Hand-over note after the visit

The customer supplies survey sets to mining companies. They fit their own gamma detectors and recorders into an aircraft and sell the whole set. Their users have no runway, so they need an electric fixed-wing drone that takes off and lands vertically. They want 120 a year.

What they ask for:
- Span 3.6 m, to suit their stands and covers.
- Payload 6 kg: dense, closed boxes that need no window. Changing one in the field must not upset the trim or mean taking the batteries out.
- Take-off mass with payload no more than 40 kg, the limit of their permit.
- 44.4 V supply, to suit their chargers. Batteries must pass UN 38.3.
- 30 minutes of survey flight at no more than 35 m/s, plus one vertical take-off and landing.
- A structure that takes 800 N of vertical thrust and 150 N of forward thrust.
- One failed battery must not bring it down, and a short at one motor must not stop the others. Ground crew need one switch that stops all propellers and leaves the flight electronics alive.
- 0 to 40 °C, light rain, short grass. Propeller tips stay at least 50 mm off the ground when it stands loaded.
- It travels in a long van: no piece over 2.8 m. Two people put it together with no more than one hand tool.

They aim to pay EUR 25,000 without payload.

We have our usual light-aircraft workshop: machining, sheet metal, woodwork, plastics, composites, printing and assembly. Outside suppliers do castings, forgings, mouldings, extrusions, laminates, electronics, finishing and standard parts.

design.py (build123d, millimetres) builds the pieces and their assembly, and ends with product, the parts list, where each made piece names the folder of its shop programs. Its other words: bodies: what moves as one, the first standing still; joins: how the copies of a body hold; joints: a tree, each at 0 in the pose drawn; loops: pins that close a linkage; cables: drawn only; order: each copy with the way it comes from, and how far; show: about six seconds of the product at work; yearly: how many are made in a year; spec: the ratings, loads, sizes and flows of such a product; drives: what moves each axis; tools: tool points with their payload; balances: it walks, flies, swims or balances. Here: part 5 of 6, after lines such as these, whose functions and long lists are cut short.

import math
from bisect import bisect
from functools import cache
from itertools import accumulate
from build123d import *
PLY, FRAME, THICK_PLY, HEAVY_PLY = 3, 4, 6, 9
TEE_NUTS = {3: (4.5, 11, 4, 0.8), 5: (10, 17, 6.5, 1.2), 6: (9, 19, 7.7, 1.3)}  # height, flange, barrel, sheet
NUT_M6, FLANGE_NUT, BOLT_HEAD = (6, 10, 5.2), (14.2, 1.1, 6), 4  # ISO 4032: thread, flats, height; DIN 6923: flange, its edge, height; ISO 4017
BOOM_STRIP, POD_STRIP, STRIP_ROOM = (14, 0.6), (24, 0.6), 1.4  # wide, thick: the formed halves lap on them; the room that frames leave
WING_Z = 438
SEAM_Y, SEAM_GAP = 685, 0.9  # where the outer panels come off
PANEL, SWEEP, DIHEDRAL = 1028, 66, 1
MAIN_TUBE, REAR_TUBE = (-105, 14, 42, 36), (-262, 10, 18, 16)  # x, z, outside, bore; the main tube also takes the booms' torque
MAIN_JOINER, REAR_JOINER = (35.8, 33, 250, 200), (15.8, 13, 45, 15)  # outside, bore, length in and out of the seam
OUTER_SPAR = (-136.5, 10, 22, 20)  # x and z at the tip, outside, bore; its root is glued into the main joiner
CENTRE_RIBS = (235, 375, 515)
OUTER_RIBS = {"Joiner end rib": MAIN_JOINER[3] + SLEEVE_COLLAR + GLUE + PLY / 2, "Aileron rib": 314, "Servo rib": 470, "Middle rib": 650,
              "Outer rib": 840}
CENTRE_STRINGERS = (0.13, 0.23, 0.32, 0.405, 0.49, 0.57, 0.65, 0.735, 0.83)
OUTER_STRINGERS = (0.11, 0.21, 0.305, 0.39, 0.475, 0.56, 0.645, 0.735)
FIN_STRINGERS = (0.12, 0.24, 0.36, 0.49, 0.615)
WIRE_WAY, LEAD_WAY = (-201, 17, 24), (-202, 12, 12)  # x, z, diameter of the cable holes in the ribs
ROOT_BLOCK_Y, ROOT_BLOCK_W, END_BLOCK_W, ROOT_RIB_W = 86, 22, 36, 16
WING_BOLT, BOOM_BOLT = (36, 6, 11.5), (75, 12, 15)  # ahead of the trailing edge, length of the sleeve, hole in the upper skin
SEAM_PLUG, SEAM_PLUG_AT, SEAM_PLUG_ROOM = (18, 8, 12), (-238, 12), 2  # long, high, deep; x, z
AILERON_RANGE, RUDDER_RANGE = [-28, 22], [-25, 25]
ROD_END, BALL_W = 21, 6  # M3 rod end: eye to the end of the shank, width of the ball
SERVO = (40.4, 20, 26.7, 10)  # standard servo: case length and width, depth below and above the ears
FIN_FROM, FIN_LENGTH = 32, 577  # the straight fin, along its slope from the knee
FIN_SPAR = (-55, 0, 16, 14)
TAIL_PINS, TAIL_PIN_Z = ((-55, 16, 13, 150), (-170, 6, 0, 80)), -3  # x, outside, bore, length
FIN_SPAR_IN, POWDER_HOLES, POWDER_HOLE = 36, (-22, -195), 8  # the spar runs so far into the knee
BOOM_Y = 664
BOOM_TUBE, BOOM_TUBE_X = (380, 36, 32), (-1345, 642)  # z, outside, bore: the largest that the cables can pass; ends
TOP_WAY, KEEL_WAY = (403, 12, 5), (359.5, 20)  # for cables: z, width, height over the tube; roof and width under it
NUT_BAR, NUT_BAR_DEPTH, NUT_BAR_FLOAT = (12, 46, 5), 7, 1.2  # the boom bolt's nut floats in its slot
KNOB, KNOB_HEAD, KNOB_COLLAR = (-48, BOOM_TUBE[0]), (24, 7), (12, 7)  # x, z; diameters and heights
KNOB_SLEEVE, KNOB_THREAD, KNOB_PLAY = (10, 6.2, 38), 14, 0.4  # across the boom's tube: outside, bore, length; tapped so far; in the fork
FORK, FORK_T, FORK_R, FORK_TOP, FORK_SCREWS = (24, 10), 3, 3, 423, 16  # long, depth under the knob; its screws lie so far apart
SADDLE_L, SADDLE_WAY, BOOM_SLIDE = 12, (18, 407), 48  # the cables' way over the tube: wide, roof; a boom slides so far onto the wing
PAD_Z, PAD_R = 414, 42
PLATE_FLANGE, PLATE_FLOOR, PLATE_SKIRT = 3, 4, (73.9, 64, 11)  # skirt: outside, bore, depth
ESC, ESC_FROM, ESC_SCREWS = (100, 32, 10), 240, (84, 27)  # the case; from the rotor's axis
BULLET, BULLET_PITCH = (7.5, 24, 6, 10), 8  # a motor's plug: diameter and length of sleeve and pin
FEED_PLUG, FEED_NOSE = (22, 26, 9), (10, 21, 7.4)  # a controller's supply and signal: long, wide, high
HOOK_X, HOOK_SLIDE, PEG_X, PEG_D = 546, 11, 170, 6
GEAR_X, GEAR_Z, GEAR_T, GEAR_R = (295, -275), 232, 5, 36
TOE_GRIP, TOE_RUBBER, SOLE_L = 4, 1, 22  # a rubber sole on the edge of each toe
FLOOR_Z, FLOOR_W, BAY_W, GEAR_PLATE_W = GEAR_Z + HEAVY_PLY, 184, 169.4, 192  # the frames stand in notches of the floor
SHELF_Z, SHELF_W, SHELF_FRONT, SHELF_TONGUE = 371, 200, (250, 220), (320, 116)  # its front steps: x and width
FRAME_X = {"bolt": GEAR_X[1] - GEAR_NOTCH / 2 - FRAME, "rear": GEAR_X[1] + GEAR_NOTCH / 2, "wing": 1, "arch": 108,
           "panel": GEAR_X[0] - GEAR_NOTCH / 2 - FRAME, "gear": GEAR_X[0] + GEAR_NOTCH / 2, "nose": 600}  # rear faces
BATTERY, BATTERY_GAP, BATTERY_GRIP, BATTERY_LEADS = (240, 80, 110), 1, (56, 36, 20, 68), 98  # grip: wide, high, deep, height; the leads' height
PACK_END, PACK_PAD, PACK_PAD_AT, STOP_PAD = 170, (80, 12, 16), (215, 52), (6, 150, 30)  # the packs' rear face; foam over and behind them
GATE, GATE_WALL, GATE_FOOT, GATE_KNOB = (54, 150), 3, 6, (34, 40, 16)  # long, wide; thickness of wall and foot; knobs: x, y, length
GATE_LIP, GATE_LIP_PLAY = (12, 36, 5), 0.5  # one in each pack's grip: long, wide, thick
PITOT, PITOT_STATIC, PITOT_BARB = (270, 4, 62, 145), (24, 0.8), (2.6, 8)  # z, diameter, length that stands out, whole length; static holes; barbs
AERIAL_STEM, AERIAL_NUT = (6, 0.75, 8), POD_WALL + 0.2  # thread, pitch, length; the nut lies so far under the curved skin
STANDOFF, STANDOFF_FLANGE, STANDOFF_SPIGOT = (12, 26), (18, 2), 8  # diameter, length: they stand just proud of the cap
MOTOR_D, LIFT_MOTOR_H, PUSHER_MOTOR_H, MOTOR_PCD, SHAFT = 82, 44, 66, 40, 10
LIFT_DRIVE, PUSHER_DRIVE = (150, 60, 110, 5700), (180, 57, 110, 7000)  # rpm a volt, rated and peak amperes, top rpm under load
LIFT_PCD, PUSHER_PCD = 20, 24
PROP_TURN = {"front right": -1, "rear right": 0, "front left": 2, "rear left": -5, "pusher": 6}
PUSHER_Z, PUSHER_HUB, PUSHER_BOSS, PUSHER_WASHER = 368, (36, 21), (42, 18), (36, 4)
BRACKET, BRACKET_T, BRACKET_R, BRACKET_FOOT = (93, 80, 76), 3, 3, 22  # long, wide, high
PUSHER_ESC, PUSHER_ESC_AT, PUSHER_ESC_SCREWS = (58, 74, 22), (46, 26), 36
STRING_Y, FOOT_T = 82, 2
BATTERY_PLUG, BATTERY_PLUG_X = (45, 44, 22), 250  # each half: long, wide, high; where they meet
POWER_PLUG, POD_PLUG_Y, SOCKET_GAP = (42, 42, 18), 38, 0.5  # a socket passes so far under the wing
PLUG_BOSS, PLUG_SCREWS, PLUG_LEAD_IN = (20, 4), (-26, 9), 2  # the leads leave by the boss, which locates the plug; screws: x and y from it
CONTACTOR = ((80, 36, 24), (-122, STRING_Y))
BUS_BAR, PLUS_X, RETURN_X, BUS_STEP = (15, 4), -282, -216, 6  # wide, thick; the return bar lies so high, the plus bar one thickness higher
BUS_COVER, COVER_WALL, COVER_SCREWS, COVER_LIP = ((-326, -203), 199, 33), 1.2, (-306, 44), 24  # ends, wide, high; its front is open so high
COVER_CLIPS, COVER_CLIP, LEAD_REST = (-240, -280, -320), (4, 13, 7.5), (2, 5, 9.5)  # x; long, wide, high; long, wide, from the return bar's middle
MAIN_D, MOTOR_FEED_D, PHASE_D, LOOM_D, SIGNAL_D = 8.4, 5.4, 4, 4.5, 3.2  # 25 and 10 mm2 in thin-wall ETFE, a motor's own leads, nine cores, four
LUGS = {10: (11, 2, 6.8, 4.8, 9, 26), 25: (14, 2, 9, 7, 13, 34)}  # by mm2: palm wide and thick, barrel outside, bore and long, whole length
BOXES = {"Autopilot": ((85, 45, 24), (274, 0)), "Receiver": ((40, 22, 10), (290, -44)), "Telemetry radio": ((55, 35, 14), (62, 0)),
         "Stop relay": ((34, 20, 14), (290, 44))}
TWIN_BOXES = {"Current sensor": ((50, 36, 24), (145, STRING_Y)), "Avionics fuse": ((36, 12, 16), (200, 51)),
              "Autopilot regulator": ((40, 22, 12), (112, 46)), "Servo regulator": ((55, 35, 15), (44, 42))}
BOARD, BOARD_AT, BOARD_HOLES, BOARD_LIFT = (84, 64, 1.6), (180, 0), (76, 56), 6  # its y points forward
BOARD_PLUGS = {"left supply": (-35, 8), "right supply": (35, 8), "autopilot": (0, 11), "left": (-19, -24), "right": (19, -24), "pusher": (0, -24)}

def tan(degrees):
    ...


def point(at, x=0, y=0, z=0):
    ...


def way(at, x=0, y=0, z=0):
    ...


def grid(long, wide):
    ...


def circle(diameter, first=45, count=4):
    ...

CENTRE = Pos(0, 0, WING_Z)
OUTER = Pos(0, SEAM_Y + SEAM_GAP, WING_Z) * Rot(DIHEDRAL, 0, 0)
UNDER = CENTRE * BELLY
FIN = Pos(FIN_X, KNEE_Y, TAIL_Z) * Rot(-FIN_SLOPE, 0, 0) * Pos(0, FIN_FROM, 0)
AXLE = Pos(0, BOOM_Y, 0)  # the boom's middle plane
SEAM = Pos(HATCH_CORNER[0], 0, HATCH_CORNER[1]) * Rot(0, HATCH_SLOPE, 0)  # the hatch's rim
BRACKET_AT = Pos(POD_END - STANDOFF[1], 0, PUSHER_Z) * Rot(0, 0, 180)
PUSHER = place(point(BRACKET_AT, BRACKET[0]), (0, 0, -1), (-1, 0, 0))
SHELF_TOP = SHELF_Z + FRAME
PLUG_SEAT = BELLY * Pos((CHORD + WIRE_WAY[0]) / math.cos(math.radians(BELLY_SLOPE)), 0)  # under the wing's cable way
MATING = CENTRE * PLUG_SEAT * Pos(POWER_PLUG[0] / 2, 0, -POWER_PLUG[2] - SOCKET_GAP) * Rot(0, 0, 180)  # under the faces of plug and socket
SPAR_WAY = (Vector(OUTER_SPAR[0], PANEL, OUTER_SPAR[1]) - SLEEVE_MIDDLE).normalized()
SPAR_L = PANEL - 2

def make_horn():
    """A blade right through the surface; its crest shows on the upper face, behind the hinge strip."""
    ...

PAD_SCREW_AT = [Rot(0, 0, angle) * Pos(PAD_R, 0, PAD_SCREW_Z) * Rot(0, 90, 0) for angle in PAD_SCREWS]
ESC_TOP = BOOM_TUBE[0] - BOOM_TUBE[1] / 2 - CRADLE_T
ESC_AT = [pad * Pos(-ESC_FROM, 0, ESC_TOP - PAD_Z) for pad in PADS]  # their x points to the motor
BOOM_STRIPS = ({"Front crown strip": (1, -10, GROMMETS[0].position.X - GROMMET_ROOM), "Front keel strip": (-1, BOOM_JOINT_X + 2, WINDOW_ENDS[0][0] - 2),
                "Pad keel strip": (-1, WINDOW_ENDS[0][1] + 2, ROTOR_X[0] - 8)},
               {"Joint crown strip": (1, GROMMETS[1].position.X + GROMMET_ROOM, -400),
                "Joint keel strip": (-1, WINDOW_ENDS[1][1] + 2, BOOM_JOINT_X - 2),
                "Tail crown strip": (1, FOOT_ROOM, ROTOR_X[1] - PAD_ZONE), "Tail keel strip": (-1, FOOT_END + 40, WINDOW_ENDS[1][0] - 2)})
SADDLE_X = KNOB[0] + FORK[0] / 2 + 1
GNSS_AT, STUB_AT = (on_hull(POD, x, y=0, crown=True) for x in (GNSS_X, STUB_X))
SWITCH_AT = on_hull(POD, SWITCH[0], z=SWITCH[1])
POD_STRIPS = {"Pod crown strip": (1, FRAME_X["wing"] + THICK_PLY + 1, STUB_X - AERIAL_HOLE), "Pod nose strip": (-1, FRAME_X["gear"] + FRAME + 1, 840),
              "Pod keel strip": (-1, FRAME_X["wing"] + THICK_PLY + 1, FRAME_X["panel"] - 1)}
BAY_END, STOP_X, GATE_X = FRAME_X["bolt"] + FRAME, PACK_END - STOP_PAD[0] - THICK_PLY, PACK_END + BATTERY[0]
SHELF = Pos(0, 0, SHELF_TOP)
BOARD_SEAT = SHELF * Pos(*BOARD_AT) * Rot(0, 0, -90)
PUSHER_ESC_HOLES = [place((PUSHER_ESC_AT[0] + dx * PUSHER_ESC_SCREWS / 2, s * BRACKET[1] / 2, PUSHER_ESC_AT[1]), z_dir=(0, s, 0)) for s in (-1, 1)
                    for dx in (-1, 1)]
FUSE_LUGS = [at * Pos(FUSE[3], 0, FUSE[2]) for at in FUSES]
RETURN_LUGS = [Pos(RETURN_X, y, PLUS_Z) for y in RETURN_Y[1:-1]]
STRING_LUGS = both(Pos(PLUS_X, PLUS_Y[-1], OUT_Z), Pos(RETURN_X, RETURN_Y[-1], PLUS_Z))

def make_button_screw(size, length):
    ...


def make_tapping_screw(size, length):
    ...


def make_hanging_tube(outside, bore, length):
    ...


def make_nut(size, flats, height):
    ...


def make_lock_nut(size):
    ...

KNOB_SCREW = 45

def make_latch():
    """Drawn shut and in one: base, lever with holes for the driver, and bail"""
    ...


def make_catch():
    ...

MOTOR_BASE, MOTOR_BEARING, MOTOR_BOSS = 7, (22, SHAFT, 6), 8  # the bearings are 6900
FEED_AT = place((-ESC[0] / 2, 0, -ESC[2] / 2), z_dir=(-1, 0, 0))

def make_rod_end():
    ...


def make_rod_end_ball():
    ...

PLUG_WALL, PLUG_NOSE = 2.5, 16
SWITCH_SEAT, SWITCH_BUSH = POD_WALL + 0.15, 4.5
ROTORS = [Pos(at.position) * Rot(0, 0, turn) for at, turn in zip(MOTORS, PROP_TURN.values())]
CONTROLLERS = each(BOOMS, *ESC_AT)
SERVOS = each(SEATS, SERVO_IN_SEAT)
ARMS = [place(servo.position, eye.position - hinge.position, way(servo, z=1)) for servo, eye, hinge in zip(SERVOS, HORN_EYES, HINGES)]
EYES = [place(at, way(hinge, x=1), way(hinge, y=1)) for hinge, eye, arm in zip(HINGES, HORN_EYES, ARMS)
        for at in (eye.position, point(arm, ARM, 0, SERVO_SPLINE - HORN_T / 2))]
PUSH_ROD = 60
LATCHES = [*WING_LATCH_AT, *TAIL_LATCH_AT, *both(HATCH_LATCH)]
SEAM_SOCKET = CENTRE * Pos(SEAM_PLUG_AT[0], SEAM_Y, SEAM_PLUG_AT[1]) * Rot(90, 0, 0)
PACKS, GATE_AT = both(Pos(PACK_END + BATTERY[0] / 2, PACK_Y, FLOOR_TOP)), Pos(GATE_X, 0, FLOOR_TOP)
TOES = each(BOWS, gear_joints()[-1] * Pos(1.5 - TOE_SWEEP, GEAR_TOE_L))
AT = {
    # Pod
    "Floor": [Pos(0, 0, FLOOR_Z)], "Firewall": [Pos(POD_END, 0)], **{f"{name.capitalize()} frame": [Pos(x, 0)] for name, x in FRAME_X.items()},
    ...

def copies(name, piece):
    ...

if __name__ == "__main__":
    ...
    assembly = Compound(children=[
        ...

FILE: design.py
        *copies("Horn", make_horn()),  # Horn
        *copies("Rod end", make_rod_end()),  # Rod end
        *copies("Rod end ball", make_rod_end_ball()),  # Rod end ball
        *copies("Push rod", make_hanging_tube(3, 0, PUSH_ROD)),  # Push rod
        *copies("Jam nut", make_nut(3, 5.5, 2.4)),  # Jam nut
        *copies("Link screw", make_button_screw(3, 16)),  # Link screw
        *copies("Link nut", make_lock_nut(3)),  # Link nut
        *copies("Latch", make_latch()),  # Latch
        *copies("Catch", make_catch()),  # Catch
        *copies("Latch screw", make_tapping_screw(2.2, 9.5)),  # Latch screw
        *copies("Catch screw", make_tapping_screw(2.2, 9.5)),  # Catch screw
    ])


# ---------------------------------------------------------------- The product

def named(*names):
    return [f"{name}-{k + 1}" for name in names for k in range(len(AT[name]))]


def share(name, k, parts):
    """The copies of a piece that belong to the k-th of so many like places."""
    count = len(AT[name]) // parts
    return named(name)[k * count:(k + 1) * count]


def on_side(side, *names):
    """The copies on the right (0) or left (1); handed pieces are named without their side."""
    return [copy for name in names for copy in (share(name, side, 2) if name in AT else named(f"{name} {SIDES[side]}"))]


def sided(vector, side):
    x, y, z = vector
    return [round(v, 4) for v in (x, y if side else -y, z)]


def listed(vector):
    return sided(vector, 1)


def made(material, finish, *names):
    return {name: {"folder": name.lower().replace(" ", "_").replace("-", "_"), "material": material, "finish": finish} for name in names}


def pairs(*names):
    return [f"{name} {side}" for name in names for side in SIDES]


def bought(name, material, finish, grams, **more):
    return {"bought": name, "material": material, "finish": finish, "grams": grams, **more}


def tapped(size, pitch, starts, depth, male=False):
    """Threads that run from each start (x, y, z) over the vector depth."""
    return [{"male": male, "d": size, "pitch": pitch, "from": listed(start), "to": listed(Vector(start) + Vector(depth))} for start in starts]


def carbon(outside, bore, length, more=""):
    kind = f"tube {outside} x {bore}" if bore else f"rod {outside}"
    return bought(f"carbon fibre {kind}, {length} long{more}", "carbon fibre", "black plastic",
                  round(math.pi / 4 * (outside**2 - bore**2) * length * 0.00155))


def glass_strip(size, _, x0, x1):
    return bought(f"glass-fibre flat strip {size[0]} x {size[1]}, {x1 - x0:.0f} long", "glass-fibre laminate", "light green plastic",
                  round(size[0] * size[1] * (x1 - x0) * 0.0019, 1), flexible=True)


def rating(drive):
    """What a motor gives at its rated and its peak current."""
    kv, rated, peak, rpm = drive
    return {"rated": math.floor(95.5 * rated / kv) / 10, "peak": math.floor(95.5 * peak / kv) / 10, "speed": rpm * 6}


def motor(name, stator, drive, grams, height, pcd, size, pitch):
    title = f"brushless outrunner motor {stator}, {drive[0]} KV, 12S, {drive[1]} A, {drive[2]} A peak"
    return {f"{name} base": bought(title, "aluminium", "black paint", grams[0],
                                   threads=tapped(4, 0.7, [(x, y, 0) for x, y in circle(MOTOR_PCD)], (0, 0, MOTOR_BASE))),
            f"{name} windings": bought(title, "copper", "copper", grams[1]), f"{name} bearing": bought(title, "bearing steel", "steel", 9),
            f"{name} bell": bought(title, "aluminium", "black paint", grams[2],
                                   threads=tapped(size, pitch, [(x, y, height) for x, y in circle(pcd)], (0, 0, -MOTOR_BOSS)))}


def tee_nut(size, pitch, grams):
    height, _, _, sheet = TEE_NUTS[size]
    return bought(f"tee nut M{size} x {height}, four prongs, steel", "mild steel", "zinc steel", grams,
                  threads=tapped(size, pitch, [(0, 0, sheet)], (0, 0, -height)))


SIDES, GREY = ("right", "left"), "#b4b5b6 paint"
SERVO_NAME, ROD_END_NAME = "servo standard 70 g, digital, 7.4 V, 2.5 N m, with 30 mm metal arm", "female rod end M3, right-hand, bore 3, 2.4 kN"
STANDARD = {"Hatch peg": "ISO2338 6x10", "Gear bolt": "ISO7380 M5x16", "Bus stud": "ISO4017 M6x16", "Shelf screw": "ISO7380 M3x8",
            "Board screw": "ISO7380 M3x12", "Bracket bolt": "ISO4762 M5x12", "Controller screw": "ISO7380 M3x8", "Pusher motor screw": "ISO4762 M4x10",
            "Pusher screw": "ISO4762 M4x50", "Wing pin": "ISO2338 8x40", "Wing bolt": "ISO7380 M6x20", "Joint screw": "TAPPING 2.9x6.5",
            "Boom bolt": "ISO7380 M6x30", "Fork nut": "ISO10511 M4", "Cross pin": "ISO2338 3x45", "Socket screw": "TAPPING 2.9x9.5",
            "Cradle screw": "TAPPING 2.9x16", "Pad screw": "ISO7380 M4x10", "Lift motor screw": "ISO4762 M4x10", "Propeller screw": "ISO7380 M3x20",
            "Lid screw": "TAPPING 2.2x9.5", "Servo screw": "TAPPING 2.9x9.5", "Push rod": f"ROD M3x{PUSH_ROD}", "Link screw": "ISO7380 M3x16",
            "Link nut": "ISO10511 M3", "Jam nut": "ISO4032 M3", "Switch nut": "ISO4035 M6x0.75", "Latch screw": "TAPPING 2.2x9.5",
            "Catch screw": "TAPPING 2.2x9.5", "Foot pin": "ISO2338 3x40", "Cover screw": "TAPPING 2.9x9.5", "Plug screw": "TAPPING 2.9x9.5",
            "Stand screw": "ISO7380 M3x8", "Fork screw": "ISO7380 M4x16", "Keel screw": "TAPPING 2.9x16", "Aerial nut": "ISO4035 M6x0.75",
            "Bearer screw": "ISO7380 M3x12"}
OUTER_STRIPS, FIN_STRIPS = ("Outer stringer", "Inner servo stringer", "Outer servo stringer"), ("Fin stringer", "Short fin stringer")
WRAPPED, GROUND = ", roll-wrapped with two thirds of its plies at 45 degrees", ", ground to size and chamfered"
PIECES = {
    **made("ABS", GREY, "Centre top skin", "Centre belly skin", "Fin outer skin", "Fin inner skin", "Hatch",
           *pairs("Outer top skin", "Outer belly skin", "Front boom inner half", "Front boom outer half", "Tail boom half", "Pod half")),
    **made("PA12", GREY, "Rear cap", "Front gear cover", "Rear gear cover", "Payload cover", "GNSS foot", "Controller cover",
           *pairs("Wing tip", "Knee", "Fin foot", "Servo lid")),
    **made("PA12", "light grey plastic", "Root block", "Spar sleeve", "Saddle", "Joint block", "Joint ring", "Cradle", "Tail cradle", "Hatch hook",
           "Pitot block", "Bus carrier", "Latch pad", "Catch pad", "Servo frame", "Battery gate", "Bus cover", "Loom clip", "Socket stand",
           "Socket cradle", "Plug block", *pairs("End block", "Root rib")),
    **made("plywood", "plywood", "Floor", "Firewall", *(f"{name.capitalize()} frame" for name in FRAME_X), "Gear plate", "Bolt plate", "Shelf",
           "Sill", "Hatch rim", "Battery rail", "Centre rib", *OUTER_RIBS, "Front former", "Tail former", "Fin rib", "Fin web", *pairs("Aileron web"),
           "Battery stop", "Gate plate", "Payload plate", "Shelf bearer"),
    **made("spruce", "spruce", "Centre stringer", *OUTER_STRIPS, "Short stringer", *FIN_STRIPS, "Centre nose rod", "Outer nose rod", "Fin nose rod",
           "Middle stringer", "Trailing strip", "Short trailing strip"),
    **made("spruce", GREY, *pairs("Aileron", "Ruddervator")),
    **made("aluminium 7075-T6", "black paint", "Gear bow"),
    **made("aluminium 5052-H32", "aluminium", "Pusher bracket", "Boom fork"), **made("aluminium 5052-H32", GREY, "Horn"),
    **made("aluminium 6061-T6", "aluminium", "Motor post", "Motor plate", "Pusher hub", "Pusher washer", "Vent ring", "Stand-off", "Knob sleeve"),
    **made("aluminium 6061-T6", "black anodised aluminium", "Clamp plate"),
    **made("copper", "copper", "Bus bar", "Return bar"), **made("stainless steel 304", "stainless steel", "Nut bar"),
    **made("FR4", "green plastic", "Servo board"), **{name: {"bought": code, "finish": "stainless steel"} for name, code in STANDARD.items()},
    "Main tube": carbon(*MAIN_TUBE[2:], 2 * SEAM_Y, WRAPPED), "Rear tube": carbon(*REAR_TUBE[2:], 2 * SEAM_Y),
    "Outer spar": carbon(*OUTER_SPAR[2:], SPAR_L),
    "Main joiner": carbon(*MAIN_JOINER[:2], sum(MAIN_JOINER[2:]), GROUND), "Rear joiner": carbon(*REAR_JOINER[:2], sum(REAR_JOINER[2:]), GROUND),
    "Boom tube": carbon(*BOOM_TUBE[1:], BOOM_TUBE_X[1] - BOOM_TUBE_X[0], ", roll-wrapped with four fifths of its plies lengthwise, cross-drilled"),
    "Fin spar": carbon(*FIN_SPAR[2:], FIN_LENGTH + FIN_SPAR_IN),
    **{name: glass_strip(size, *span) for size, strips in ((BOOM_STRIP, BOOM_STRIPS[0] | BOOM_STRIPS[1]), (POD_STRIP, POD_STRIPS))
       for name, span in strips.items()},
    "Front tail pin": carbon(*TAIL_PINS[0][1:], ", chamfered"), "Rear tail pin": carbon(*TAIL_PINS[1][1:], ", chamfered"),
    **motor("Lift motor", 8120, LIFT_DRIVE, (110, 260, 215), LIFT_MOTOR_H, LIFT_PCD, 3, 0.5),
    **motor("Pusher motor", 7235, PUSHER_DRIVE, (130, 440, 330), PUSHER_MOTOR_H, PUSHER_PCD, 4, 0.7),
    "Lift propeller CCW": bought("carbon propeller 27 x 8.8 inch, CCW", "carbon fibre", "#222222 plastic", 85),
    "Lift propeller CW": bought("carbon propeller 27 x 8.8 inch, CW", "carbon fibre", "#222222 plastic", 85),
    "Pusher propeller": bought("beech pusher propeller 22 x 12 inch", "beech", "#f7d060 paint", 100),
    "Lift controller": bought("brushless speed controller 12S, 120 A, potted, with heat sink and input capacitors", "aluminium", "aluminium", 150),
    "Motor plug": bought("bullet plug 6 mm, 120 A, with solder cup and push-on sleeve", "brass", "black plastic", 4),
    "Feed plug": bought("keyed cable plug, 2 x 120 A and 2 signal pins", "PA6", "yellow plastic", 11),
    "Pusher controller": bought("brushless speed controller 12S, 150 A", "aluminium", "black paint", 220,
                                threads=[thread for at in PUSHER_ESC_HOLES for thread in tapped(3, 0.5, [point(at, z=-BRACKET_T)], way(at, z=-7))]),
    "Servo case": bought(SERVO_NAME, "aluminium", "black paint", 65), "Servo arm": bought(SERVO_NAME, "aluminium", "black paint", 5),
    "Rod end": bought(ROD_END_NAME, "steel", "zinc steel", 4.5, threads=tapped(3, 0.5, [(0, 0, -ROD_END)], (0, 0, 10))),
    "Rod end ball": bought(ROD_END_NAME, "bearing steel", "chrome", 1.5),
    **{name: bought("aramid hinge tape, 16 wide", "fabric", GREY, grams, flexible=True)
       for name, grams in (("Aileron hinge", 4), ("Ruddervator hinge", 3))},
    "Latch": bought("miniature toggle latch, 35 long, stainless, with 1 mm of spring take-up and a safety catch", "stainless steel 304",
                    "stainless steel", 6),
    "Catch": bought("catch plate for a miniature toggle latch", "stainless steel 304", "stainless steel", 1),
    "Gear nut": tee_nut(5, 0.8, 3), "Payload nut": tee_nut(5, 0.8, 3), "Wing nut": tee_nut(6, 1, 4), "Gate nut": tee_nut(6, 1, 4),
    "Shelf nut": tee_nut(3, 0.5, 0.7), "Bearer nut": tee_nut(3, 0.5, 0.7),
    **{name: bought("flanged button head screw M5 x 12, ISO 7380-2, with locking patch", "stainless steel 304", "stainless steel", 3.2,
                    threads=tapped(5, 0.8, [(0, 0, 0)], (0, 0, -12), True)) for name in ("Stand-off screw", "Payload screw")},
    "Bolt washer": bought("large or penny washer ISO7093 M6, 18 x 1.6, zinc steel", "mild steel", "zinc steel", 2.8),
    "Bus nut": bought("serrated flange nut M6, class 8, zinc plated, DIN 6923", "steel, class 8", "zinc steel", 3.8,
                      threads=tapped(6, 1, [(0, 0, 0)], (0, 0, FLANGE_NUT[2]))),
    **{name: bought(f"{kind} knob screw M6 x {length}, with locking patch", "steel", "black plastic", grams,
                    threads=tapped(6, 1, [(0, 0, 0)], (0, 0, -length), True))
       for name, kind, length, grams in (("Knob screw", "round knurled", KNOB_SCREW, 15), ("Gate knob", "star", GATE_KNOB[2], 10))},
    "Grommet": bought("rubber grommet for a 20 mm hole, 20 x 15, 1.5 mm panel", "rubber", "black rubber", 1.6, flexible=True),
    "Cap grommet": bought("rubber grommet for a 30 mm hole, 30 x 26, 1.5 mm panel", "rubber", "black rubber", 2.5, flexible=True),
    "Toe sole": bought(f"rubber edge channel for {GEAR_T} mm plate, {SOLE_L} long", "rubber", "black rubber", 0.5),
    "Pack pad": bought(f"self-adhesive EPDM foam strip 12 x 22, 50 kPa at 25 %, {PACK_PAD[0]} long, one end slanted, with a slip film", "foam",
                       "black rubber", 2),  # both pads are drawn squeezed
    "Stop pad": bought("self-adhesive foam strip 30 x 8, 150 long", "foam", "black rubber", 2.5),
    "Battery": bought("lithium-ion battery pack 12S4P of 21700 cells, 44.4 V 20 Ah, 240 A, with 250 A fuse, protection and thermistor",
                      "lithium cells", "dark blue plastic", 3700),  # 48 cells of 71 g, and 290 g of links, wrap and fuse
    "Contactor": bought("solid-state contactor 60 V 300 A, with precharge and enable loop", "aluminium", "black paint", 130),
    "Fuse": bought("MIDI bolt-down fuse 100 A 58 V, M6", "copper", "blue plastic", 5),
    "Avionics fuse": bought("blade fuse 7.5 A 58 V in its holder", "PA6", "black plastic", 10),
    "Battery socket": bought("keyed anti-spark socket with foot, 2 x 300 A and an auxiliary tap", "PA6", "yellow plastic", 45),
    "Battery plug": bought("keyed anti-spark cable plug with latch, 2 x 300 A", "PA6", "yellow plastic", 45),
    "Ring lug": bought("tubular cable lug 10 mm2, M6, sleeved", "copper", "tin", 4),
    "String lug": bought("tubular cable lug 25 mm2, M6, sleeved", "copper", "tin", 8),
    "Stop switch": bought("toggle switch, two poles, 60 V 3 A, locking lever", "steel", "chrome", 8,
                          threads=tapped(6, 0.75, [(0, 0, SWITCH_BUSH)], (0, 0, -SWITCH_SEAT - SWITCH_BUSH), True)),
    "Power socket": bought("keyed blind-mate socket with foot, 4 x 120 A and 10 signal pins, insert floating 1.5", "PA6", "yellow plastic", 42),
    "Power plug": bought("keyed blind-mate panel plug, right-angled, 4 x 120 A and 10 signal pins", "PA6", "yellow plastic", 42),
    "Seam socket": bought("keyed servo socket, 3 pins, 5 A", "PA6", "green plastic", 2),
    "Seam plug": bought("keyed servo plug, 3 pins, 5 A", "PA6", "green plastic", 2),
    "Current sensor": bought("Hall current and voltage sensor 60 V 300 A", "aluminium", "black paint", 60),
    "Servo regulator": bought("step-down regulator 60 V to 7.4 V, 15 A", "aluminium", "blue paint", 55),
    "Autopilot regulator": bought("step-down regulator 60 V to 5.3 V, 5 A", "aluminium", "blue paint", 18),
    "Autopilot": bought("autopilot 5 V 2 W, with two supply inputs, inertial sensors and a 1.5 A radio port", "aluminium", "orange paint", 80),
    "Receiver": bought("radio control receiver 2.4 GHz, 5 V", "ABS", "black plastic", 15),
    "Stop relay": bought("latching relay 5 V with servo input, two poles, 60 V 0.5 A", "ABS", "black plastic", 12),
    "Airspeed sensor": bought("air data sensor 5 V, with pitot and static port, barometer and compass", "ABS", "black plastic", 16),
    "Telemetry radio": bought("telemetry radio 900 MHz 1 W, 5 V", "aluminium", "aluminium", 40),
    "GNSS receiver": bought("GNSS receiver with compass, 5 V", "ABS", "black plastic", 35),
    **{name: bought(f"{kind}, panel mount, with a brass stem", "ABS", finish, grams,
                    threads=tapped(*AERIAL_STEM[:2], [(0, 0, 0)], (0, 0, -AERIAL_STEM[2]), True))
       for name, kind, finish, grams in (("Stub aerial", "helical aerial 900 MHz", "black plastic", 20),
                                         ("Whip aerial", "whip aerial 2.4 GHz", "white plastic", 8))},
    **{name: bought(f"aluminium round spacer M6 x {bolt[1]}, plain, outside 10", "aluminium", "aluminium", round(bolt[1] / 8, 1))
       for name, bolt in (("Wing bolt sleeve", WING_BOLT), ("Boom bolt sleeve", BOOM_BOLT))},
    "Pitot tube": bought(f"pitot-static probe {PITOT[1]} x {PITOT[3]}, with two hose barbs", "aluminium", "aluminium", 5),
    "Board spacer": bought("aluminium round spacer M3 x 6, plain, outside 6", "aluminium", "aluminium", 0.3),
}
PIECES["Motor plate"]["threads"] = [thread for at in PAD_SCREW_AT
                                    for thread in tapped(4, 0.7, [point(at, z=PLATE_SKIRT[0] / 2 - PAD_R)], way(at, z=-5))]
PIECES["Stand-off"]["threads"] = tapped(5, 0.8, [(0, 0, -THICK_PLY)], (0, 0, THICK_PLY + STANDOFF[1]))
PIECES["Knob sleeve"]["threads"] = tapped(6, 1, [(0, 0, -KNOB_SLEEVE[2])], (0, 0, KNOB_THREAD))
PIECES["Nut bar"]["threads"] = tapped(6, 1, [(0, 0, 0)], (0, 0, -NUT_BAR[2]))

# What moves
LIFT_NAMES = [f"{name} rotor" for name in list(PROP_TURN)[:4]]
LIFT_PROPS = ["Lift propeller CCW-1", "Lift propeller CW-1", "Lift propeller CW-2", "Lift propeller CCW-2"]
BODIES, JOINTS, LOOPS, DRIVES = {"frame": ["Floor-1"]}, [], [], []


def hinge(name, on, at, axis, **more):
    JOINTS.append({"name": name, "type": "hinge", "on": on, "moves": name, "at": listed(at), "axis": listed(axis), **more})


for k, name in enumerate(LIFT_NAMES):
    BODIES[name] = [LIFT_PROPS[k], *(copy for piece in ("Lift motor bell", "Clamp plate", "Propeller screw") for copy in share(piece, k, 4))]
    hinge(name, "frame", ROTORS[k].position, (0, 0, 1))
    DRIVES.append({"joint": name, "by": [f"Lift motor windings-{k + 1}", f"Lift motor bell-{k + 1}"], **rating(LIFT_DRIVE)})
BODIES["pusher"] = named("Pusher motor bell", "Pusher hub", "Pusher propeller", "Pusher washer", "Pusher screw")
hinge("pusher", "frame", PUSHER.position, way(PUSHER, z=1))
DRIVES.append({"joint": "pusher", "by": ["Pusher motor windings-1", "Pusher motor bell-1"], **rating(PUSHER_DRIVE)})

SURFACES = [(side, kind, travel) for side in (0, 1) for kind, travel in (("Aileron", AILERON_RANGE), ("Ruddervator", RUDDER_RANGE))]
for k, (side, kind, travel) in enumerate(SURFACES):  # a positive angle lifts the trailing edge
    name, axis = f"{SIDES[side]} {kind.lower()}", way(AT["Horn"][k], y=1)
    horn_end, arm_end = ([f"{piece}-{2 * k + end}" for piece in ("Rod end ball", "Link screw", "Link nut")] for end in (1, 2))
    BODIES[name] = [f"{kind} {SIDES[side]}-1", f"Horn-{k + 1}", *horn_end]
    BODIES[f"{name} servo"] = [f"Servo arm-{k + 1}", *arm_end]
    BODIES[f"{name} rod"] = [f"Push rod-{k + 1}", *share("Rod end", k, 4), *share("Jam nut", k, 4)]
    hinge(f"{name} servo", "frame", AT["Servo arm"][k].position, axis, range=travel)
    hinge(f"{name} rod", f"{name} servo", AT["Rod end"][2 * k + 1].position, axis)
    hinge(name, "frame", AT["Horn"][k].position, axis, range=travel, flexes=f"{kind} hinge-{side + 1}")
    LOOPS.append({"between": [f"{name} rod", name], "at": listed(AT["Rod end"][2 * k].position), "axis": listed(axis)})
    DRIVES.append({"joint": f"{name} servo", "by": [f"Servo case-{k + 1}", f"Servo arm-{k + 1}"], "rated": 0.8, "peak": 2.5, "speed": 400})

# What holds together
# Glue is a methacrylate, which bonds ABS, primed PA12, carbon, aluminium and wood. Screws that clamp metal on metal are set with medium thread
# locker, put into the tapped hole; those that pass through plastic have a dry locking patch.
JOINS = []


def join(how, these, those):
    JOINS.extend([a, b, how] for a in these for b in those)


def boom_halves(side):
    """The right and the left half of a boom's front shell, and those of its tail shell."""
    return on_side(side, "Front boom outer half", "Front boom inner half")[::-1 if side else 1], on_side(side, *pairs("Tail boom half"))


POD_SKINS, CENTRE_SKINS = named(*pairs("Pod half")), named("Centre top skin", "Centre belly skin")
FRAMES = named("Firewall", *(f"{name.capitalize()} frame" for name in FRAME_X))
join("glue", POD_SKINS, [*FRAMES, *named("Sill", "Rear cap", "GNSS foot", *POD_STRIPS)])
join("glue", POD_SKINS[:1], POD_SKINS[1:])
join("glue", ["Floor-1"], [*FRAMES, *named("Gear plate", "Battery rail", "Battery stop", "Gate plate")])
join("rests", named("Battery"), ["Floor-1"])
join("glue", named("Battery stop"), named("Battery rail", "Stop pad"))
join("glue", named("Payload plate"), named("Payload cover"))
join("glue", named("Battery rail"), named("Bolt frame", "Rear frame", "Wing frame", "Arch frame", "Panel frame", "Gear frame"))
join("glue", ["Gear plate-1"], named("Panel frame", "Gear frame"))
join("glue", ["Gear plate-2"], named("Bolt frame", "Rear frame"))
join("glue", named("Shelf bearer"), named("Arch frame", "Panel frame"))
join("glue", ["Shelf-1"], named("Pack pad", "Loom clip", *BOXES, *TWIN_BOXES))
join("glue", ["Floor-1"], named("Airspeed sensor"))
join("glue", named("Bolt plate"), named("Bolt frame", "Firewall"))
join("glue", named("Sill"), named("Gear frame", "Nose frame", "Pitot block"))
join("glue", named("Pitot block"), named("Pitot tube"))
join("glue", named("Rear cap"), named("Firewall", "Vent ring"))
join("glue", named("GNSS foot"), named("GNSS receiver"))
join("glue", named("Hatch"), named("Hatch rim", "Catch pad"))
join("glue", named("Hatch rim"), named("Hatch hook", "Hatch peg"))
join("glue", named("Firewall"), named("Stand-off"))
join("press", named("Floor"), named("Payload nut"))
join("press", named("Gate plate"), named("Gate nut"))
join("press", named("Bolt plate"), named("Wing nut"))
join("press", named("Shelf"), named("Shelf nut"))
join("glue", named("Bus carrier"), named("Bus stud"))
for k, cover in enumerate(("Front gear cover-1", "Rear gear cover-1")):
    join("glue", [cover, *named("Toe sole")[k::2]], [f"Gear bow-{k + 1}"])
    join("press", [f"Gear plate-{k + 1}"], share("Gear nut", k, 2))
join("glue", [*CENTRE_SKINS, *named("Main tube", "Rear tube")], named("Centre rib", "Root block", *pairs("End block")))
join("glue", CENTRE_SKINS[:1], CENTRE_SKINS[1:])
join("glue", named("Plug block"), [CENTRE_SKINS[1], *named("Root block")])
# The centre wing's strips, upper and lower: the rearmost of each bay, behind the ribs, and those between the root blocks lie on the skins alone
BAY_STRIPS = [[share("Centre stringer", 2 * side + k, 4) for side in (0, 1)] for k in (0, 1)]
SKIN_STRIPS = [[*(bay[-1] for bay in bays), *middle] for bays, middle in zip(BAY_STRIPS, (named("Middle stringer")[:len(CENTRE_STRINGERS)],
                                                                                         named("Middle stringer")[len(CENTRE_STRINGERS):]))]
RIB_STRIPS = [copy for bays in BAY_STRIPS for bay in bays for copy in bay[:-1]]
for skin_copy, bays, on_skin in zip(CENTRE_SKINS, BAY_STRIPS, SKIN_STRIPS):
    join("glue", [skin_copy], [*on_skin, *named("Centre nose rod", "Trailing strip"), "Short trailing strip-3"])
    for side, bay in enumerate(bays):
        join("glue", bay[:-1], [skin_copy, *on_side(side, "Centre rib")])
join("glue", ["Rear tube-1"], named("Rear joiner"))
join("glue", ["Knee left-1"], named("Front tail pin", "Rear tail pin"))
for k, controller in enumerate(named("Lift controller")):
    join("press", [controller], [*share("Motor plug", k, 4), f"Feed plug-{k + 1}"])
for these, those, how in (("Battery socket", "Battery plug", "snap"), ("Seam socket", "Seam plug", "press"), ("Shelf bearer", "Bearer nut", "press"),
                          ("Root block", "Wing pin", "glue"), ("Root block", "Wing bolt sleeve", "glue"), ("Boom tube", "Knob sleeve", "glue")):
    JOINS += [[a, b, how] for a, b in zip(named(these), named(those))]

for side in (0, 1):
    def here(*names):
        return on_side(side, *names)

    ribs, wing_skins, fin_skins = here(*OUTER_RIBS), here("Outer top skin", "Outer belly skin"), here("Fin outer skin", "Fin inner skin")
    front, tail = boom_halves(side)
    posts, frames, fin_ribs = here("Motor post"), here("Servo frame"), here("Fin rib")
    join("glue", here("Pod half"), here("Latch pad"))
    join("glue", here("End block"), here("Seam socket", "Boom bolt sleeve"))
    join("glue", here("Spar sleeve"), here("Outer spar", "Main joiner", "Joiner end rib"))
    join("glue", [*wing_skins, *here("Main joiner")], here("Root rib"))
    join("glue", [*wing_skins, *here("Outer spar")], [*ribs, *here("Wing tip")])
    join("glue", wing_skins, [*here("Outer nose rod"), f"Short trailing strip-{side + 1}"])
    for skins, strips, upper in ((wing_skins, here(*OUTER_STRIPS), len(OUTER_STRINGERS)), (fin_skins, here(*FIN_STRIPS), len(FIN_STRINGERS)),
                                 (wing_skins, here("Short stringer"), 1)):
        join("glue", skins[:1], strips[:upper])
        join("glue", skins[1:], strips[upper:])
    for strips, notched in ((here("Outer stringer"), ribs), (here("Inner servo stringer"), ribs[:2]), (here("Outer servo stringer"), ribs[2:]),
                            (here("Fin stringer"), fin_ribs), (here("Short fin stringer")[:3], fin_ribs[:1]),
                            (here("Short fin stringer")[3:], fin_ribs[1:])):
        join("glue", strips, notched)
    join("glue", fin_skins, here("Fin nose rod"))
    join("glue", [*fin_skins, *here("Fin spar")], here("Fin rib", "Knee", "Fin foot"))
    for k, (skins, kind, web) in enumerate(((wing_skins, "Aileron", "Aileron web"), (fin_skins, "Ruddervator", "Fin web"))):
        join("glue", skins[:1], [skins[1], *here(web, f"{kind} hinge")])
        join("glue", skins[1:], [frames[k], *here(web)])
        join("glue", here(kind), [here("Horn")[k], *here(f"{kind} hinge")])
    join("glue", here("Boom tube"), here("Saddle", "Joint block", "Joint ring", "Front former", "Tail former", "Motor post", "Cradle", "Tail cradle",
                                         "Socket cradle", "Fin foot", "Cross pin", "Foot pin"))
    join("glue", front, [posts[0], *here("Saddle", "Joint block", "Front former", "Cradle", *BOOM_STRIPS[0])])
    join("glue", tail, [posts[1], *here("Tail cradle", "Tail former", "Fin foot", *BOOM_STRIPS[1])])
    for halves in (front, tail):
        join("glue", halves[:1], halves[1:])

# Order of assembly
UP, DOWN, AHEAD, BEHIND, LEFT, RIGHT = (0, 0, 1), (0, 0, -1), (1, 0, 0), (-1, 0, 0), (0, 1, 0), (0, -1, 0)


def put(what, source=None, travel=60):
    return {"put": what} if source is None else {"put": what, "from": listed(source), "travel": travel}


def lead(what, *moves):
    return {"put": what, "path": [listed(move) for move in moves]}


def group(name, steps, *moves):
    """Built aside, then brought in; the moves lead from its place outward."""
    return [{"group": name, "steps": steps}, lead([f"@{name}"], *moves)]


def axial(what, travel=40):
    """Screws, nuts and inserts, each along its own axis; those that come the same way go in one step."""
    ways = {}
    for copy in what:
        name, number = copy.rsplit("-", 1)
        ways.setdefault(tuple(listed(way(AT[name][int(number) - 1], z=1))), []).append(copy)
    return [put(same, source, travel) for source, same in ways.items()]


def one_by_one(what, source, travel):
    return [put([copy], source, travel) for copy in what]


def plug_in(copy):
    return lead([copy], (PLUG_NOSE + 4, 0, 0), (0, 0, 120))


def latch_steps(numbers):
    steps = []
    for k in numbers:
        at = LATCHES[k]
        steps += [*axial([f"Catch-{k + 1}"]), *axial(share("Catch screw", k, 8)), lead([f"Latch-{k + 1}"], way(at, x=1.2), way(at, z=40)),
                  *axial(share("Latch screw", k, 8))]
    return steps


def surface_steps(k):
    """Servo, control surface, hinge tape and push rod."""
    side, kind, _ = SURFACES[k]
    name, seat, line = f"{SIDES[side]} {kind.lower()}", AT["Servo frame"][k], AT["Horn"][k]
    ends = [[f"Rod end-{2 * k + end}", f"Rod end ball-{2 * k + end}"] for end in (1, 2)]
    servo = [put([on_side(side, "Servo lid")[k % 2]]), put([f"Servo case-{k + 1}", f"Servo arm-{k + 1}"], way(seat, z=1)),
             *axial(share("Servo screw", k, 4))]
    rod = [put([f"Push rod-{k + 1}"]),
           *(put(what, way(AT["Rod end"][2 * k + j], z=1), 20) for j, end in enumerate(ends) for what in ([f"Jam nut-{2 * k + j + 1}"], end))]
    return [*group(f"{name} servo", servo, way(seat, z=-60)), *axial(share("Lid screw", k, 4)),
            *group(name, [put(on_side(side, kind)), put([f"Horn-{k + 1}"], way(line, x=1))], way(line, x=-80)),
            put(on_side(side, f"{kind} hinge"), way(line, z=1)),
            *group(f"{name} rod", rod, way(AT["Link screw"][2 * k], z=12), way(seat, z=-60)), *axial(share("Link screw", k, 4)),
            *axial(share("Link nut", k, 4), 20)]


def outer_wing_steps(side):
    def here(*names):
        return on_side(side, *names)
    out, up, inward = Vector(sided(way(OUTER, *SPAR_WAY), side)), Vector(sided(way(OUTER, z=1), side)), sided(RIGHT, side)
    short = here("Short stringer")
    belly = [put(here("Outer belly skin")), put([here("Servo frame")[0], short[1], f"Short trailing strip-{side + 1}"], up),
             put(here("Outer nose rod"), up)]
    return [put(here("Outer spar")), put(here("Spar sleeve"), -out, 220), put(here("Main joiner"), inward, 220), put(here("Root rib"), inward, 280),
            put(here(*OUTER_RIBS), out, PANEL), put(here("Wing tip"), out), *axial(here(*OUTER_STRIPS), 20),
            *group(f"{SIDES[side]} wing belly", belly, up * -80), put(here("Aileron web"), up),
            *group(f"{SIDES[side]} wing top", [put(here("Outer top skin")), put(short[:1], -up)], up * 80), *surface_steps(2 * side)]


def boom_steps(side):
    def here(*names):
        return on_side(side, *names)
    posts, inboard = here("Motor post"), Vector(sided(way(FIN, y=-1), side))
    outward, socket = Vector(sided(way(FIN, z=1), side)), f"Power socket-{side + 3}"
    steps = [put(here("Boom tube")), put([*here("Socket cradle", "Saddle", "Front former", "Cradle"), posts[0]], AHEAD, 860),
             put([*here("Joint block", "Joint ring", "Tail cradle", "Tail former"), posts[1]], BEHIND, 1160), put(here("Fin foot"), BEHIND, 140),
             put(here("Cross pin", "Foot pin", "Nut bar", "Knob sleeve"), LEFT), put([socket], UP), *axial(share("Socket screw", side + 2, 4))]
    for end, strips, halves in zip(("front", "tail"), BOOM_STRIPS, boom_halves(side)):
        steps += group(f"{SIDES[side]} {end} shell", [put(halves[1:]), put(here(*strips), RIGHT, 20)], (0, 90, 0))
    steps += [put(here("Grommet"), RIGHT), *one_by_one([halves[0] for halves in boom_halves(side)], RIGHT, 90)]
    feeds = [lead([f"Feed plug-{k + 1}"], way(CONTROLLERS[k], -FEED_NOSE[0] - 0.5), (0, 0, -40)) for k in (2 * side, 2 * side + 1)]
    lining = [put(here("Fin inner skin")), put([here("Servo frame")[1], *here("Fin nose rod")], outward)]
    return [*steps, *axial(here("Joint screw")), put(here("Lift controller"), DOWN), *axial(here("Cradle screw")), *feeds,
            put(here("Fin spar"), inboard), put(here("Fin rib"), inboard, 420), put(here("Knee"), inboard, 90), *axial(here(*FIN_STRIPS), 20),
            *group(f"{SIDES[side]} fin lining", lining, outward * -60),
            put(here("Fin web"), outward), put(here("Fin outer skin"), outward), *surface_steps(2 * side + 1)]


def rotor_steps(k):
    def here(*names):
        return [copy for name in names for copy in share(name, k, 4)]
    unit = here("Lift motor base", "Lift motor windings", "Lift motor bearing", "Lift motor bell")
    return [*group(f"{LIFT_NAMES[k]} motor", [put(unit), put(here("Motor plate"), DOWN), *axial(here("Lift motor screw"))], (0, 0, 80)),
            *axial(here("Pad screw")), lead(here("Motor plug"), way(CONTROLLERS[k], BULLET[3] + 0.5), (0, 0, -40)),
            put(here("Controller cover"), DOWN), *axial(here("Keel screw")),
            put([LIFT_PROPS[k]], UP), put(here("Clamp plate"), UP), *axial(here("Propeller screw"))]


def with_nuts(name, plate, nuts, *moves):
    return group(name, [put([plate]), *axial(nuts)], *moves)


SHELF_STEPS = [put(["Shelf-1"]), *axial(named("Shelf nut")), put(named("Pack pad"), DOWN),
               put(named("Bus carrier", "Contactor", "Battery socket", "Board spacer", "Loom clip", *BOXES, *TWIN_BOXES), UP),
               *axial(named("Shelf screw")), put(named("Bus stud"), UP), put(named("Bus bar", "Return bar", "Servo board"), UP),
               put(named("Fuse"), UP), put(named("Ring lug", "String lug"), UP), *axial(named("Bus nut", "Board screw"))]
CENTRE_BELLY_STEPS = [put(CENTRE_SKINS[1:]), put([*named("Centre nose rod", "Trailing strip"), "Short trailing strip-3", *SKIN_STRIPS[1]], UP)]
UNDER_HATCH = SHELF_TONGUE[0] + BATTERY[0] / 2 + 5  # where a pack is lifted out

# The seam plugs hang on the outer panels' leads; each is mated just before its panel meets the centre wing
ORDER = [
    put(["Floor-1"]), lead(named("Wing frame", "Arch frame"), (0, 0, FLOOR_Z - SHELF_Z - 10), (720, 0, 0)), *axial(named("Payload nut")),
    put(named("Rear frame", "Panel frame", "Gear frame"), DOWN, 220), put(named("Bolt frame"), BEHIND),
    *(step for k, end in enumerate(("front", "rear"))
      for step in with_nuts(f"{end} gear plate", f"Gear plate-{k + 1}", share("Gear nut", k, 2), (0, 0, -60))),
    lead(named("Battery rail"), (0, 0, FRAME + 1), (700, 0, 0)), put(named("Nose frame"), AHEAD, 120), put(named("Airspeed sensor"), UP),
    *group("battery stop", [put(named("Battery stop")), put(named("Stop pad"), AHEAD)], (0, 0, 240)),
    *with_nuts("gate plate", "Gate plate-1", named("Gate nut"), (0, 0, -60)),
    *group("firewall", [put(["Firewall-1"]), *axial(named("Stand-off")), *axial(named("Stand-off screw"))], (-60, 0, 0)),
    *with_nuts("bolt plate", "Bolt plate-1", named("Wing nut"), (0, 0, 60)),
    *group("sill", [put(["Sill-1"]), put(["Pitot block-1"], DOWN), put(["Pitot tube-1"], BEHIND, 140)], (0, 0, 150)),
    *(step for side in (0, 1)
      for step in with_nuts(f"{SIDES[side]} bearer", *on_side(side, "Shelf bearer"), on_side(side, "Bearer nut"), (0, 0, 2), (10, 0, 0), (0, 0, 120))),
    *group("right pod half", [put(POD_SKINS[:1]), put(["Latch pad-1", *named(*POD_STRIPS)], LEFT, 150), *axial(named("Whip aerial"), 100),
                              *axial(named("Aerial nut")[1:], 20)], (0, -200, 0)),
    *group("left pod half", [put(POD_SKINS[1:]), put(["Latch pad-2"], RIGHT, 150), lead(named("Stop switch"), way(SWITCH_AT, z=-20), (0, -150, 0)),
                             *axial(named("Switch nut"))], (0, 200, 0)),
    *group("shelf", SHELF_STEPS, (FRAME + 1, 0, 0), (0, 0, 2.5), (680, 0, 0), (0, 0, 100)), *axial(named("Bearer screw")),
    put(named("Socket stand", "Bus cover"), UP, 100), *axial(named("Stand screw", "Cover screw")), put(named("Power socket")[:2], UP),
    *axial(named("Socket screw")[:4]),
    *group("rear cap", [put(["Rear cap-1"]), put(["Cap grommet-1"], BEHIND)], (-60, 0, 0)), put(["Vent ring-1"], BEHIND),
    *axial(named("Stub aerial"), 100), lead(["Aerial nut-1"], way(STUB_AT, z=-30), (130, 0, 0), (0, 0, 100)),
    put(["GNSS foot-1"], UP), put(["GNSS receiver-1"], UP),
    put(named("Gear bow"), DOWN), *axial(named("Gear bolt")), put(named("Front gear cover", "Rear gear cover"), DOWN),
    *(put(on_side(side, "Toe sole"), sided(way(TOES[0], y=1), side), 20) for side in (0, 1)),
    *(lead([copy], (UNDER_HATCH - at.position.X, 0, 0), (0, 0, 260)) for copy, at in zip(named("Battery"), PACKS)),
    lead(named("Battery gate"), (0, 0, FRAME), (GATE_LIP[0] + 1, 0, 0), (0, 0, 220)), *axial(named("Gate knob")),
    *map(plug_in, named("Battery plug")),
    *group("payload", [put(named("Payload plate")), put(named("Payload cover"), DOWN)], (0, 0, -150)), *axial(named("Payload screw")),
    *group("centre wing", [
        put(["Main tube-1"]), *(put(on_side(side, "Root block", "Centre rib", "End block"), sided(LEFT, side), 660) for side in (0, 1)),
        put(["Rear tube-1"], LEFT, 1400), *axial(named("Wing pin", "Wing bolt sleeve", "Boom bolt sleeve")), *axial(named("Bolt washer")),
        *(put(on_side(side, *names), sided(LEFT, side)) for names in (("Rear joiner", "Seam socket"), ("Seam plug",)) for side in (0, 1)),
        *axial(RIB_STRIPS, 20), put(named("Plug block"), DOWN), *group("centre belly", CENTRE_BELLY_STEPS, (0, 0, -100)),
        put(named("Power plug"), way(UNDER, z=-1)), *axial(named("Plug screw")), put(named("Boom fork"), DOWN),
        *(lead([copy], (0, 0, 8), sided((0, 50, 0), side)) for side in (0, 1) for copy in on_side(side, "Fork nut")), *axial(named("Fork screw")),
        *group("centre top", [put(CENTRE_SKINS[:1]), put(SKIN_STRIPS[0], DOWN)], (0, 0, 80))],
           way(UNDER, x=-80), (0, 0, 150)),
    *axial(named("Wing bolt")),
    *group("pusher", [put(named("Pusher bracket")),
                      put(named("Pusher motor base", "Pusher motor windings", "Pusher motor bearing", "Pusher motor bell"), BEHIND),
                      *axial(named("Pusher motor screw"), 120), put(named("Pusher controller"), UP), *axial(named("Controller screw"))],
           (-100, 0, 0)),
    *axial(named("Bracket bolt"), 220),
    *(put(named(name), BEHIND, 70) for name in ("Pusher hub", "Pusher propeller", "Pusher washer", "Pusher screw")),
    *group("booms and tail", [*boom_steps(1), put(named("Front tail pin", "Rear tail pin"), RIGHT, 100),
                              *group("right boom", boom_steps(0), (0, -110, 0)), *latch_steps((4, 5))],
           way(UNDER, x=BOOM_SLIDE), (0, 0, -160)),
    *axial(named("Knob screw", "Boom bolt"), 60), *(step for k in range(4) for step in rotor_steps(k)),
    *(step for side in (0, 1) for step in group(f"{SIDES[side]} outer wing", outer_wing_steps(side), sided((0, 340, 0), side))),
    *latch_steps(range(4)),
    *group("hatch", [put(["Hatch rim-1"]), put(["Hatch hook-1"], way(SEAM, z=-1)), put(named("Hatch peg"), way(SEAM, z=-1)),
                     put(["Hatch-1"], way(SEAM, z=1), 150),
                     *(lead([copy], (0, -40 * side, 0), way(SEAM, z=-60)) for copy, side in zip(named("Catch pad"), (-1, 1)))],
           way(SEAM, x=HOOK_SLIDE), way(SEAM, z=200)),
    *latch_steps((6, 7)),
]

# Supply rails
#   44.4 V, 40 Ah: two 12S packs, each with its own 250 A fuse, 300 A plug, current sensor and 300 A contactor, on a 25 mm2 pair. They meet on
#     the two bus bars (60 mm2), under a cover: 165 A in hover at 40 kg. The lift motors' peaks add up to 440 A, and with the pusher to 550 A,
#     but the autopilot holds each working pack to its lasting 240 A. One pack alone carries the hover.
#   44.4 V, 110 A, five times: from the plus bar over a 100 A fuse, on a 10 mm2 pair, to one motor's controller; each has contacts of its own
#     (120 A) in the plugs at pod and boom, and a plug at the controller. A short takes one motor only.
#   44.4 V, 7.5 A, twice: from each battery socket, ahead of its contactor, over a blade fuse to one autopilot regulator and one servo regulator.
#   5.3 V, 5 A, twice: to the autopilot's two supply inputs. It draws 1.7 A with radio, receiver, GNSS and the sensors, which it feeds.
#   7.4 V, 15 A, twice: joined by ideal diodes on the servo board; each of the four servos (2.5 A at stall) has a 3 A fuse.
#   Stop switch and stop relay lie in series in the enable loops of both contactors: either cuts all five motors, while servos and autopilot
#     stay alive. The relay has its supply and signal from the receiver, and keeps its state when the link is lost.
# Loads
#   4 lift motors (110 A peak): three leads each, through the grommet to plugs in the controller under the rotor; its signal comes from the
#     servo board over the plugs at pod and boom. They commutate without sensors and have no brakes.
#   Pusher motor (110 A peak): three phase wires from the 150 A controller in its bracket; supply and signal pass through the firewall.
#   2 aileron servos: board, loom, pod plug, seam plug, lead. 2 ruddervator servos: board, loom, pod plug, boom plug, lead through boom and fin.
#   Autopilot: nine outputs to the servo board; inputs from GNSS, receiver, radio, both current sensors and the air data sensor.
#   Air data sensor: pitot and static hose; its compass in the nose, far from the power wiring, is the first, that of the GNSS the second.
# The left loom has a plug of nine pins at the board and the right one of ten, with the same order from pin 1.
# Plus and minus run side by side everywhere, and twisted under the GNSS receiver.
# The pusher's leads end in bullet plugs, and each servo's in a plug under its lid; these small plugs are not drawn
CABLES = []
RED, BLACK, LOOM = "red rubber", "black rubber", "grey plastic"
BEND, BOTH = 3, (0, 1)  # diameters


def lay(diameter, finish, stations, sides=(1,)):
    """A cable through (point, heading); with sides (0, 1) also through their mirror image."""
    for side in sides:
        CABLES.append({"d": diameter, "finish": finish, "through": [["frame", sided(p, side), sided(h, side)] for p, h in stations]})


def smooth(*points):
    points = [Vector(p) for p in points]
    return list(zip(points, [(b - a).normalized() for a, b in zip(points[:1] + points, points[1:] + points[-1:])]))


def course(radius, *corners):
    """Straight runs with round corners."""
    corners = [Vector(p) for p in corners]
    runs = [(b - a).normalized() for a, b in zip(corners, corners[1:])]
    stations = [(corners[0], runs[0])]
    for corner, a, b in zip(corners[1:], runs, runs[1:]):
        half = a.get_angle(b) / 2
        reach, sag = radius * tan(half), radius * (1 / math.cos(math.radians(half)) - 1)
        stations += [(corner - a * reach, a), *[(corner + (b - a).normalized() * sag, (a + b).normalized())] * (half > 20), (corner + b * reach, b)]
    stations.append((corners[-1], runs[-1]))
    return [here for here, before in zip(stations, [None, *stations]) if not before or (here[0] - before[0]).length > 0.3]


def cable(diameter, finish, *corners, sides=(1,)):
    lay(diameter, finish, course(BEND * diameter, *corners), sides)


def strand(stations, left, up=0, above=UP):
    """One wire of a bundle, so far to the left of its middle and above it at the start."""
    side, moved = Vector(above).cross(stations[0][1]).normalized(), []
    for (p, heading), (_, before) in zip(stations, stations[:1] + stations):
        side -= (before + heading) * (side.dot(heading) / (1 + before.dot(heading)))
        moved.append((p + side * left + heading.cross(side) * up, heading))
    return moved


def straight(*points, heading=AHEAD):
    return [(Vector(p), Vector(heading)) for p in points]


def round_tube(start, end, hand):
    """Winds half round the boom's tube on its left (1) or right (-1), in the gap between tube and shell."""
    ends = [(x, math.hypot(y, z - BOOM_TUBE[0]), (math.atan2(hand * y, z - BOOM_TUBE[0]) + math.pi / 2) % math.tau - math.pi / 2)
            for x, y, z in (start, end)]

    def at(t):
        eased = (1 - math.cos(math.pi * t)) / 2
        radius, angle = (a + (b - a) * eased for a, b in zip(ends[0][1:], ends[1][1:]))
        radius += (BOOM_TUBE[1] / 2 + MOTOR_FEED_D / 2 + 0.2 - radius) * math.sin(math.pi * eased)
        return Vector(start[0] + (end[0] - start[0]) * t, hand * radius * math.sin(angle), BOOM_TUBE[0] + radius * math.cos(angle))
    return [(at(k / 8), (at(k / 8 + 0.001) - at(k / 8 - 0.001)).normalized()) for k in range(9)]


def carried(at, stations):
    return [(point(at, *p), way(at, *heading)) for p, heading in stations]


def lug_end(at, section):
    wide, _, outside, _, _, whole = LUGS[section]
    return point(SHELF * at, whole - wide / 2, 0, outside / 2)


def port(name, x=0, y=0, z=0.5):
    """A place on a case on the shelf (the left one of twins), in shares of its half length, half width and height."""
    (long, wide, high), at = {**BOXES, **TWIN_BOXES, "Contactor": CONTACTOR}[name]
    return Vector(at[0] + x * long / 2, at[1] + y * wide / 2, SHELF_TOP + z * high)


def header(name):
    return point(BOARD_SEAT, *BOARD_PLUGS[name], BOARD_LIFT + BOARD[2])


# Each pack's leads leave its front face, and turn up and back to their plug
STRING_Z, PAIR = SHELF_TOP + BATTERY_PLUG[2] / 2, MAIN_D / 2
for pack, s in zip(PACKS, (-1, 1)):
    start, loop_x = point(pack, BATTERY[0] / 2, 0, BATTERY_LEADS), GATE_X + 45
    loop = course(BEND * MAIN_D + PAIR, start, (loop_x, start.Y, start.Z), (loop_x, s * STRING_Y, STRING_Z),
                  (BATTERY_PLUG_X + BATTERY_PLUG[0], s * STRING_Y, STRING_Z))
    x0, x1, half_turns = port("Current sensor", -1).X, port("Contactor", 1).X, 4 - (s > 0)
    for pole, colour, lug in ((1, RED, STRING_LUGS[2]), (-1, BLACK, STRING_LUGS[3])):
        lay(MAIN_D, colour, strand(loop, 0, s * pole * PAIR))
        lane = s * STRING_Y - pole * PAIR
        cable(MAIN_D, colour, (BATTERY_PLUG_X - BATTERY_PLUG[0], lane, STRING_Z), (port("Current sensor", 1).X, lane, STRING_Z))
        turns = [math.pi * k / 4 for k in range(4 * half_turns + 1)]
        lay(MAIN_D, colour, smooth(*((x0 + (x1 - x0) * turn / turns[-1], s * STRING_Y - pole * PAIR * math.cos(turn),
                                      STRING_Z + pole * PAIR * math.sin(turn))
                                     for turn in turns)))
        end = lug_end(lug, 25)
        cable(MAIN_D, colour, (port("Contactor", -1).X, end.Y, end.Z), end, sides=(s > 0,))

# From the fuses and the return bar through the stands, and up into the pod's sockets
SOCKET_END = point(MATING, -POWER_PLUG[0], 0, POWER_PLUG[2] / 2)  # the middle of the face that a socket's leads leave
FEED_Z, TURN_X, LOW_Z = SOCKET_END.Z - 1, SOCKET_END.X + 18.5, SHELF_TOP + 6.5
for lugs, colour in ((FUSE_LUGS, RED), (RETURN_LUGS, BLACK)):
    for end in (lug_end(at, 10) for at in lugs[3:]):
        y = POD_PLUG_Y + 0.8 * (end.Y - POD_PLUG_Y)
        cable(MOTOR_FEED_D, colour, end, (RETURN_X + 27, end.Y, end.Z), (RETURN_X + 60, y, LOW_Z), (TURN_X + 7, y, LOW_Z), (TURN_X + 7, y, FEED_Z),
              (SOCKET_END.X, y, FEED_Z), sides=BOTH)
# To the pusher: plus straight aft from its fuse, minus back over the cover, in its clips
CAP_Z, FEED_END = PUSHER_Z - 5, point(BRACKET_AT, PUSHER_ESC_AT[0] - 20, 0, PUSHER_ESC_AT[1] - PUSHER_ESC[2] / 2)
COVER_Z, CLIP_Y = SHELF_TOP + BUS_COVER[2] + MOTOR_FEED_D / 2 + 0.1, 2.2
PLUS_END, MINUS_END = lug_end(FUSE_LUGS[2], 10), lug_end(RETURN_LUGS[2], 10)
LOOP_X, LOOP_Z = MINUS_END.X + 19, MINUS_END.Z + 2 * BEND * MOTOR_FEED_D + 0.6
for s, colour, start in ((1, RED, [PLUS_END, PLUS_END - Vector(8, 0, 0), (-384, MOTOR_FEED_D / 2, CAP_Z)]),
                         (-1, BLACK, [MINUS_END, (LOOP_X, 0, MINUS_END.Z), (LOOP_X, -CLIP_Y, LOOP_Z), (LOOP_X - 24, -CLIP_Y, LOOP_Z),
                                      (COVER_CLIPS[0] + 8, -CLIP_Y, COVER_Z), (-338, -CLIP_Y, COVER_Z), (-384, -MOTOR_FEED_D / 2, CAP_Z)])):
    y = s * MOTOR_FEED_D / 2
    cable(MOTOR_FEED_D, colour, *start, (FEED_END.X, y, CAP_Z), FEED_END + Vector(0, y, 0))

# The centre wing's harness lies wholly inside it: up from the boom's plug, along the cable way, and down into the pod's plug
LANE, PLUG_TOP = Vector(WIRE_WAY[0], 0, WING_Z + WIRE_WAY[1]), point(CENTRE * PLUG_SEAT, z=PLUG_BOSS[1])
HARNESS = course((BEND + 0.5) * MOTOR_FEED_D, *(at + Vector(0, y, 0) for at, y in ((PLUG_TOP, BOOM_Y), (LANE, BOOM_Y), (LANE, POD_PLUG_Y),
                                                                                  (PLUG_TOP, POD_PLUG_Y))))
for left, up in grid(MOTOR_FEED_D, MOTOR_FEED_D):
    lay(MOTOR_FEED_D, RED if left * up > 0 else BLACK, strand(HARNESS, left, up, AHEAD), BOTH)
lay(LOOM_D, LOOM, strand(HARNESS, 0, 6.9, AHEAD), BOTH)
SEAM_BACK = point(SEAM_SOCKET, z=SEAM_PLUG[2])
lay(SIGNAL_D, LOOM, [*straight(SEAM_BACK, SEAM_BACK - Vector(0, END_BLOCK_W, 0), LANE + Vector(-6.3, CENTRE_RIBS[-1] + 20, 0), heading=RIGHT),
                     *(station for station in strand(HARNESS, 0, -6.3, AHEAD) if station[0].Y < CENTRE_RIBS[0])], BOTH)
SLACK = ((SEAM_PLUG_AT[0], 45), (-160, 60), (-160, 100), (-240, 115), (-240, 155), (LEAD_WAY[0], 185), (LEAD_WAY[0], 322))
cable(SIGNAL_D, LOOM, point(SEAM_SOCKET, z=-SEAM_PLUG[2]), *(point(OUTER, x, y, LEAD_WAY[1]) for x, y in SLACK), point(SERVOS[0], -22, 0, -SERVO[2]),
      sides=BOTH)

# In the boom all leads leave the socket forward, and go down beside the tube into the keel: those for the rear at once, where they turn back,
# those for the front once they have passed through fork and saddle
KEEL_Z, TOP_Z, SIDE_Y = ESC_TOP - ESC[2] / 2, TOP_WAY[0], BOOM_TUBE[1] / 2 + MOTOR_FEED_D / 2 + 0.2
FRONT_FEED, REAR_FEED = (point(at * FEED_AT, z=FEED_PLUG[0]).X for at in ESC_AT)
SADDLE_END, SIGNAL_Y, SIGNAL_Z = SADDLE_X + SADDLE_L, MOTOR_FEED_D + SIGNAL_D / 2 + 0.1, SOCKET_END.Z + 4.5
for s, colour in ((1, RED), (-1, BLACK)):
    y = s * MOTOR_FEED_D / 2
    lay(MOTOR_FEED_D, colour, carried(AXLE, [*straight((SOCKET_END.X, s * 5, FEED_Z), (KNOB[0] - FORK[0], s * 5, TOP_Z)),
                                             *round_tube((SADDLE_END + 2, s * 5, TOP_Z), (SADDLE_END + 92, y, KEEL_Z), s),
                                             *straight((FRONT_FEED, y, KEEL_Z))]), BOTH)
    rear_feed = course(BEND * MOTOR_FEED_D, (SOCKET_END.X, s * 17, FEED_Z), (TURN_X, s * SIDE_Y, FEED_Z), (TURN_X, s * SIDE_Y, 370),
                       (-150, s * 18, 367), (-240, y, KEEL_Z), (REAR_FEED, y, KEEL_Z))
    lay(MOTOR_FEED_D, colour, carried(AXLE, rear_feed), BOTH)
lay(SIGNAL_D, LOOM, carried(AXLE, [*straight((SOCKET_END.X, 0, SIGNAL_Z), (KNOB[0] - FORK[0], 0, TOP_Z)),
                                   *round_tube((SADDLE_END + 12, 0, TOP_Z), (SADDLE_END + 102, -SIGNAL_Y, KEEL_Z), -1),
                                   *straight((FRONT_FEED, -SIGNAL_Y, KEEL_Z))]), BOTH)
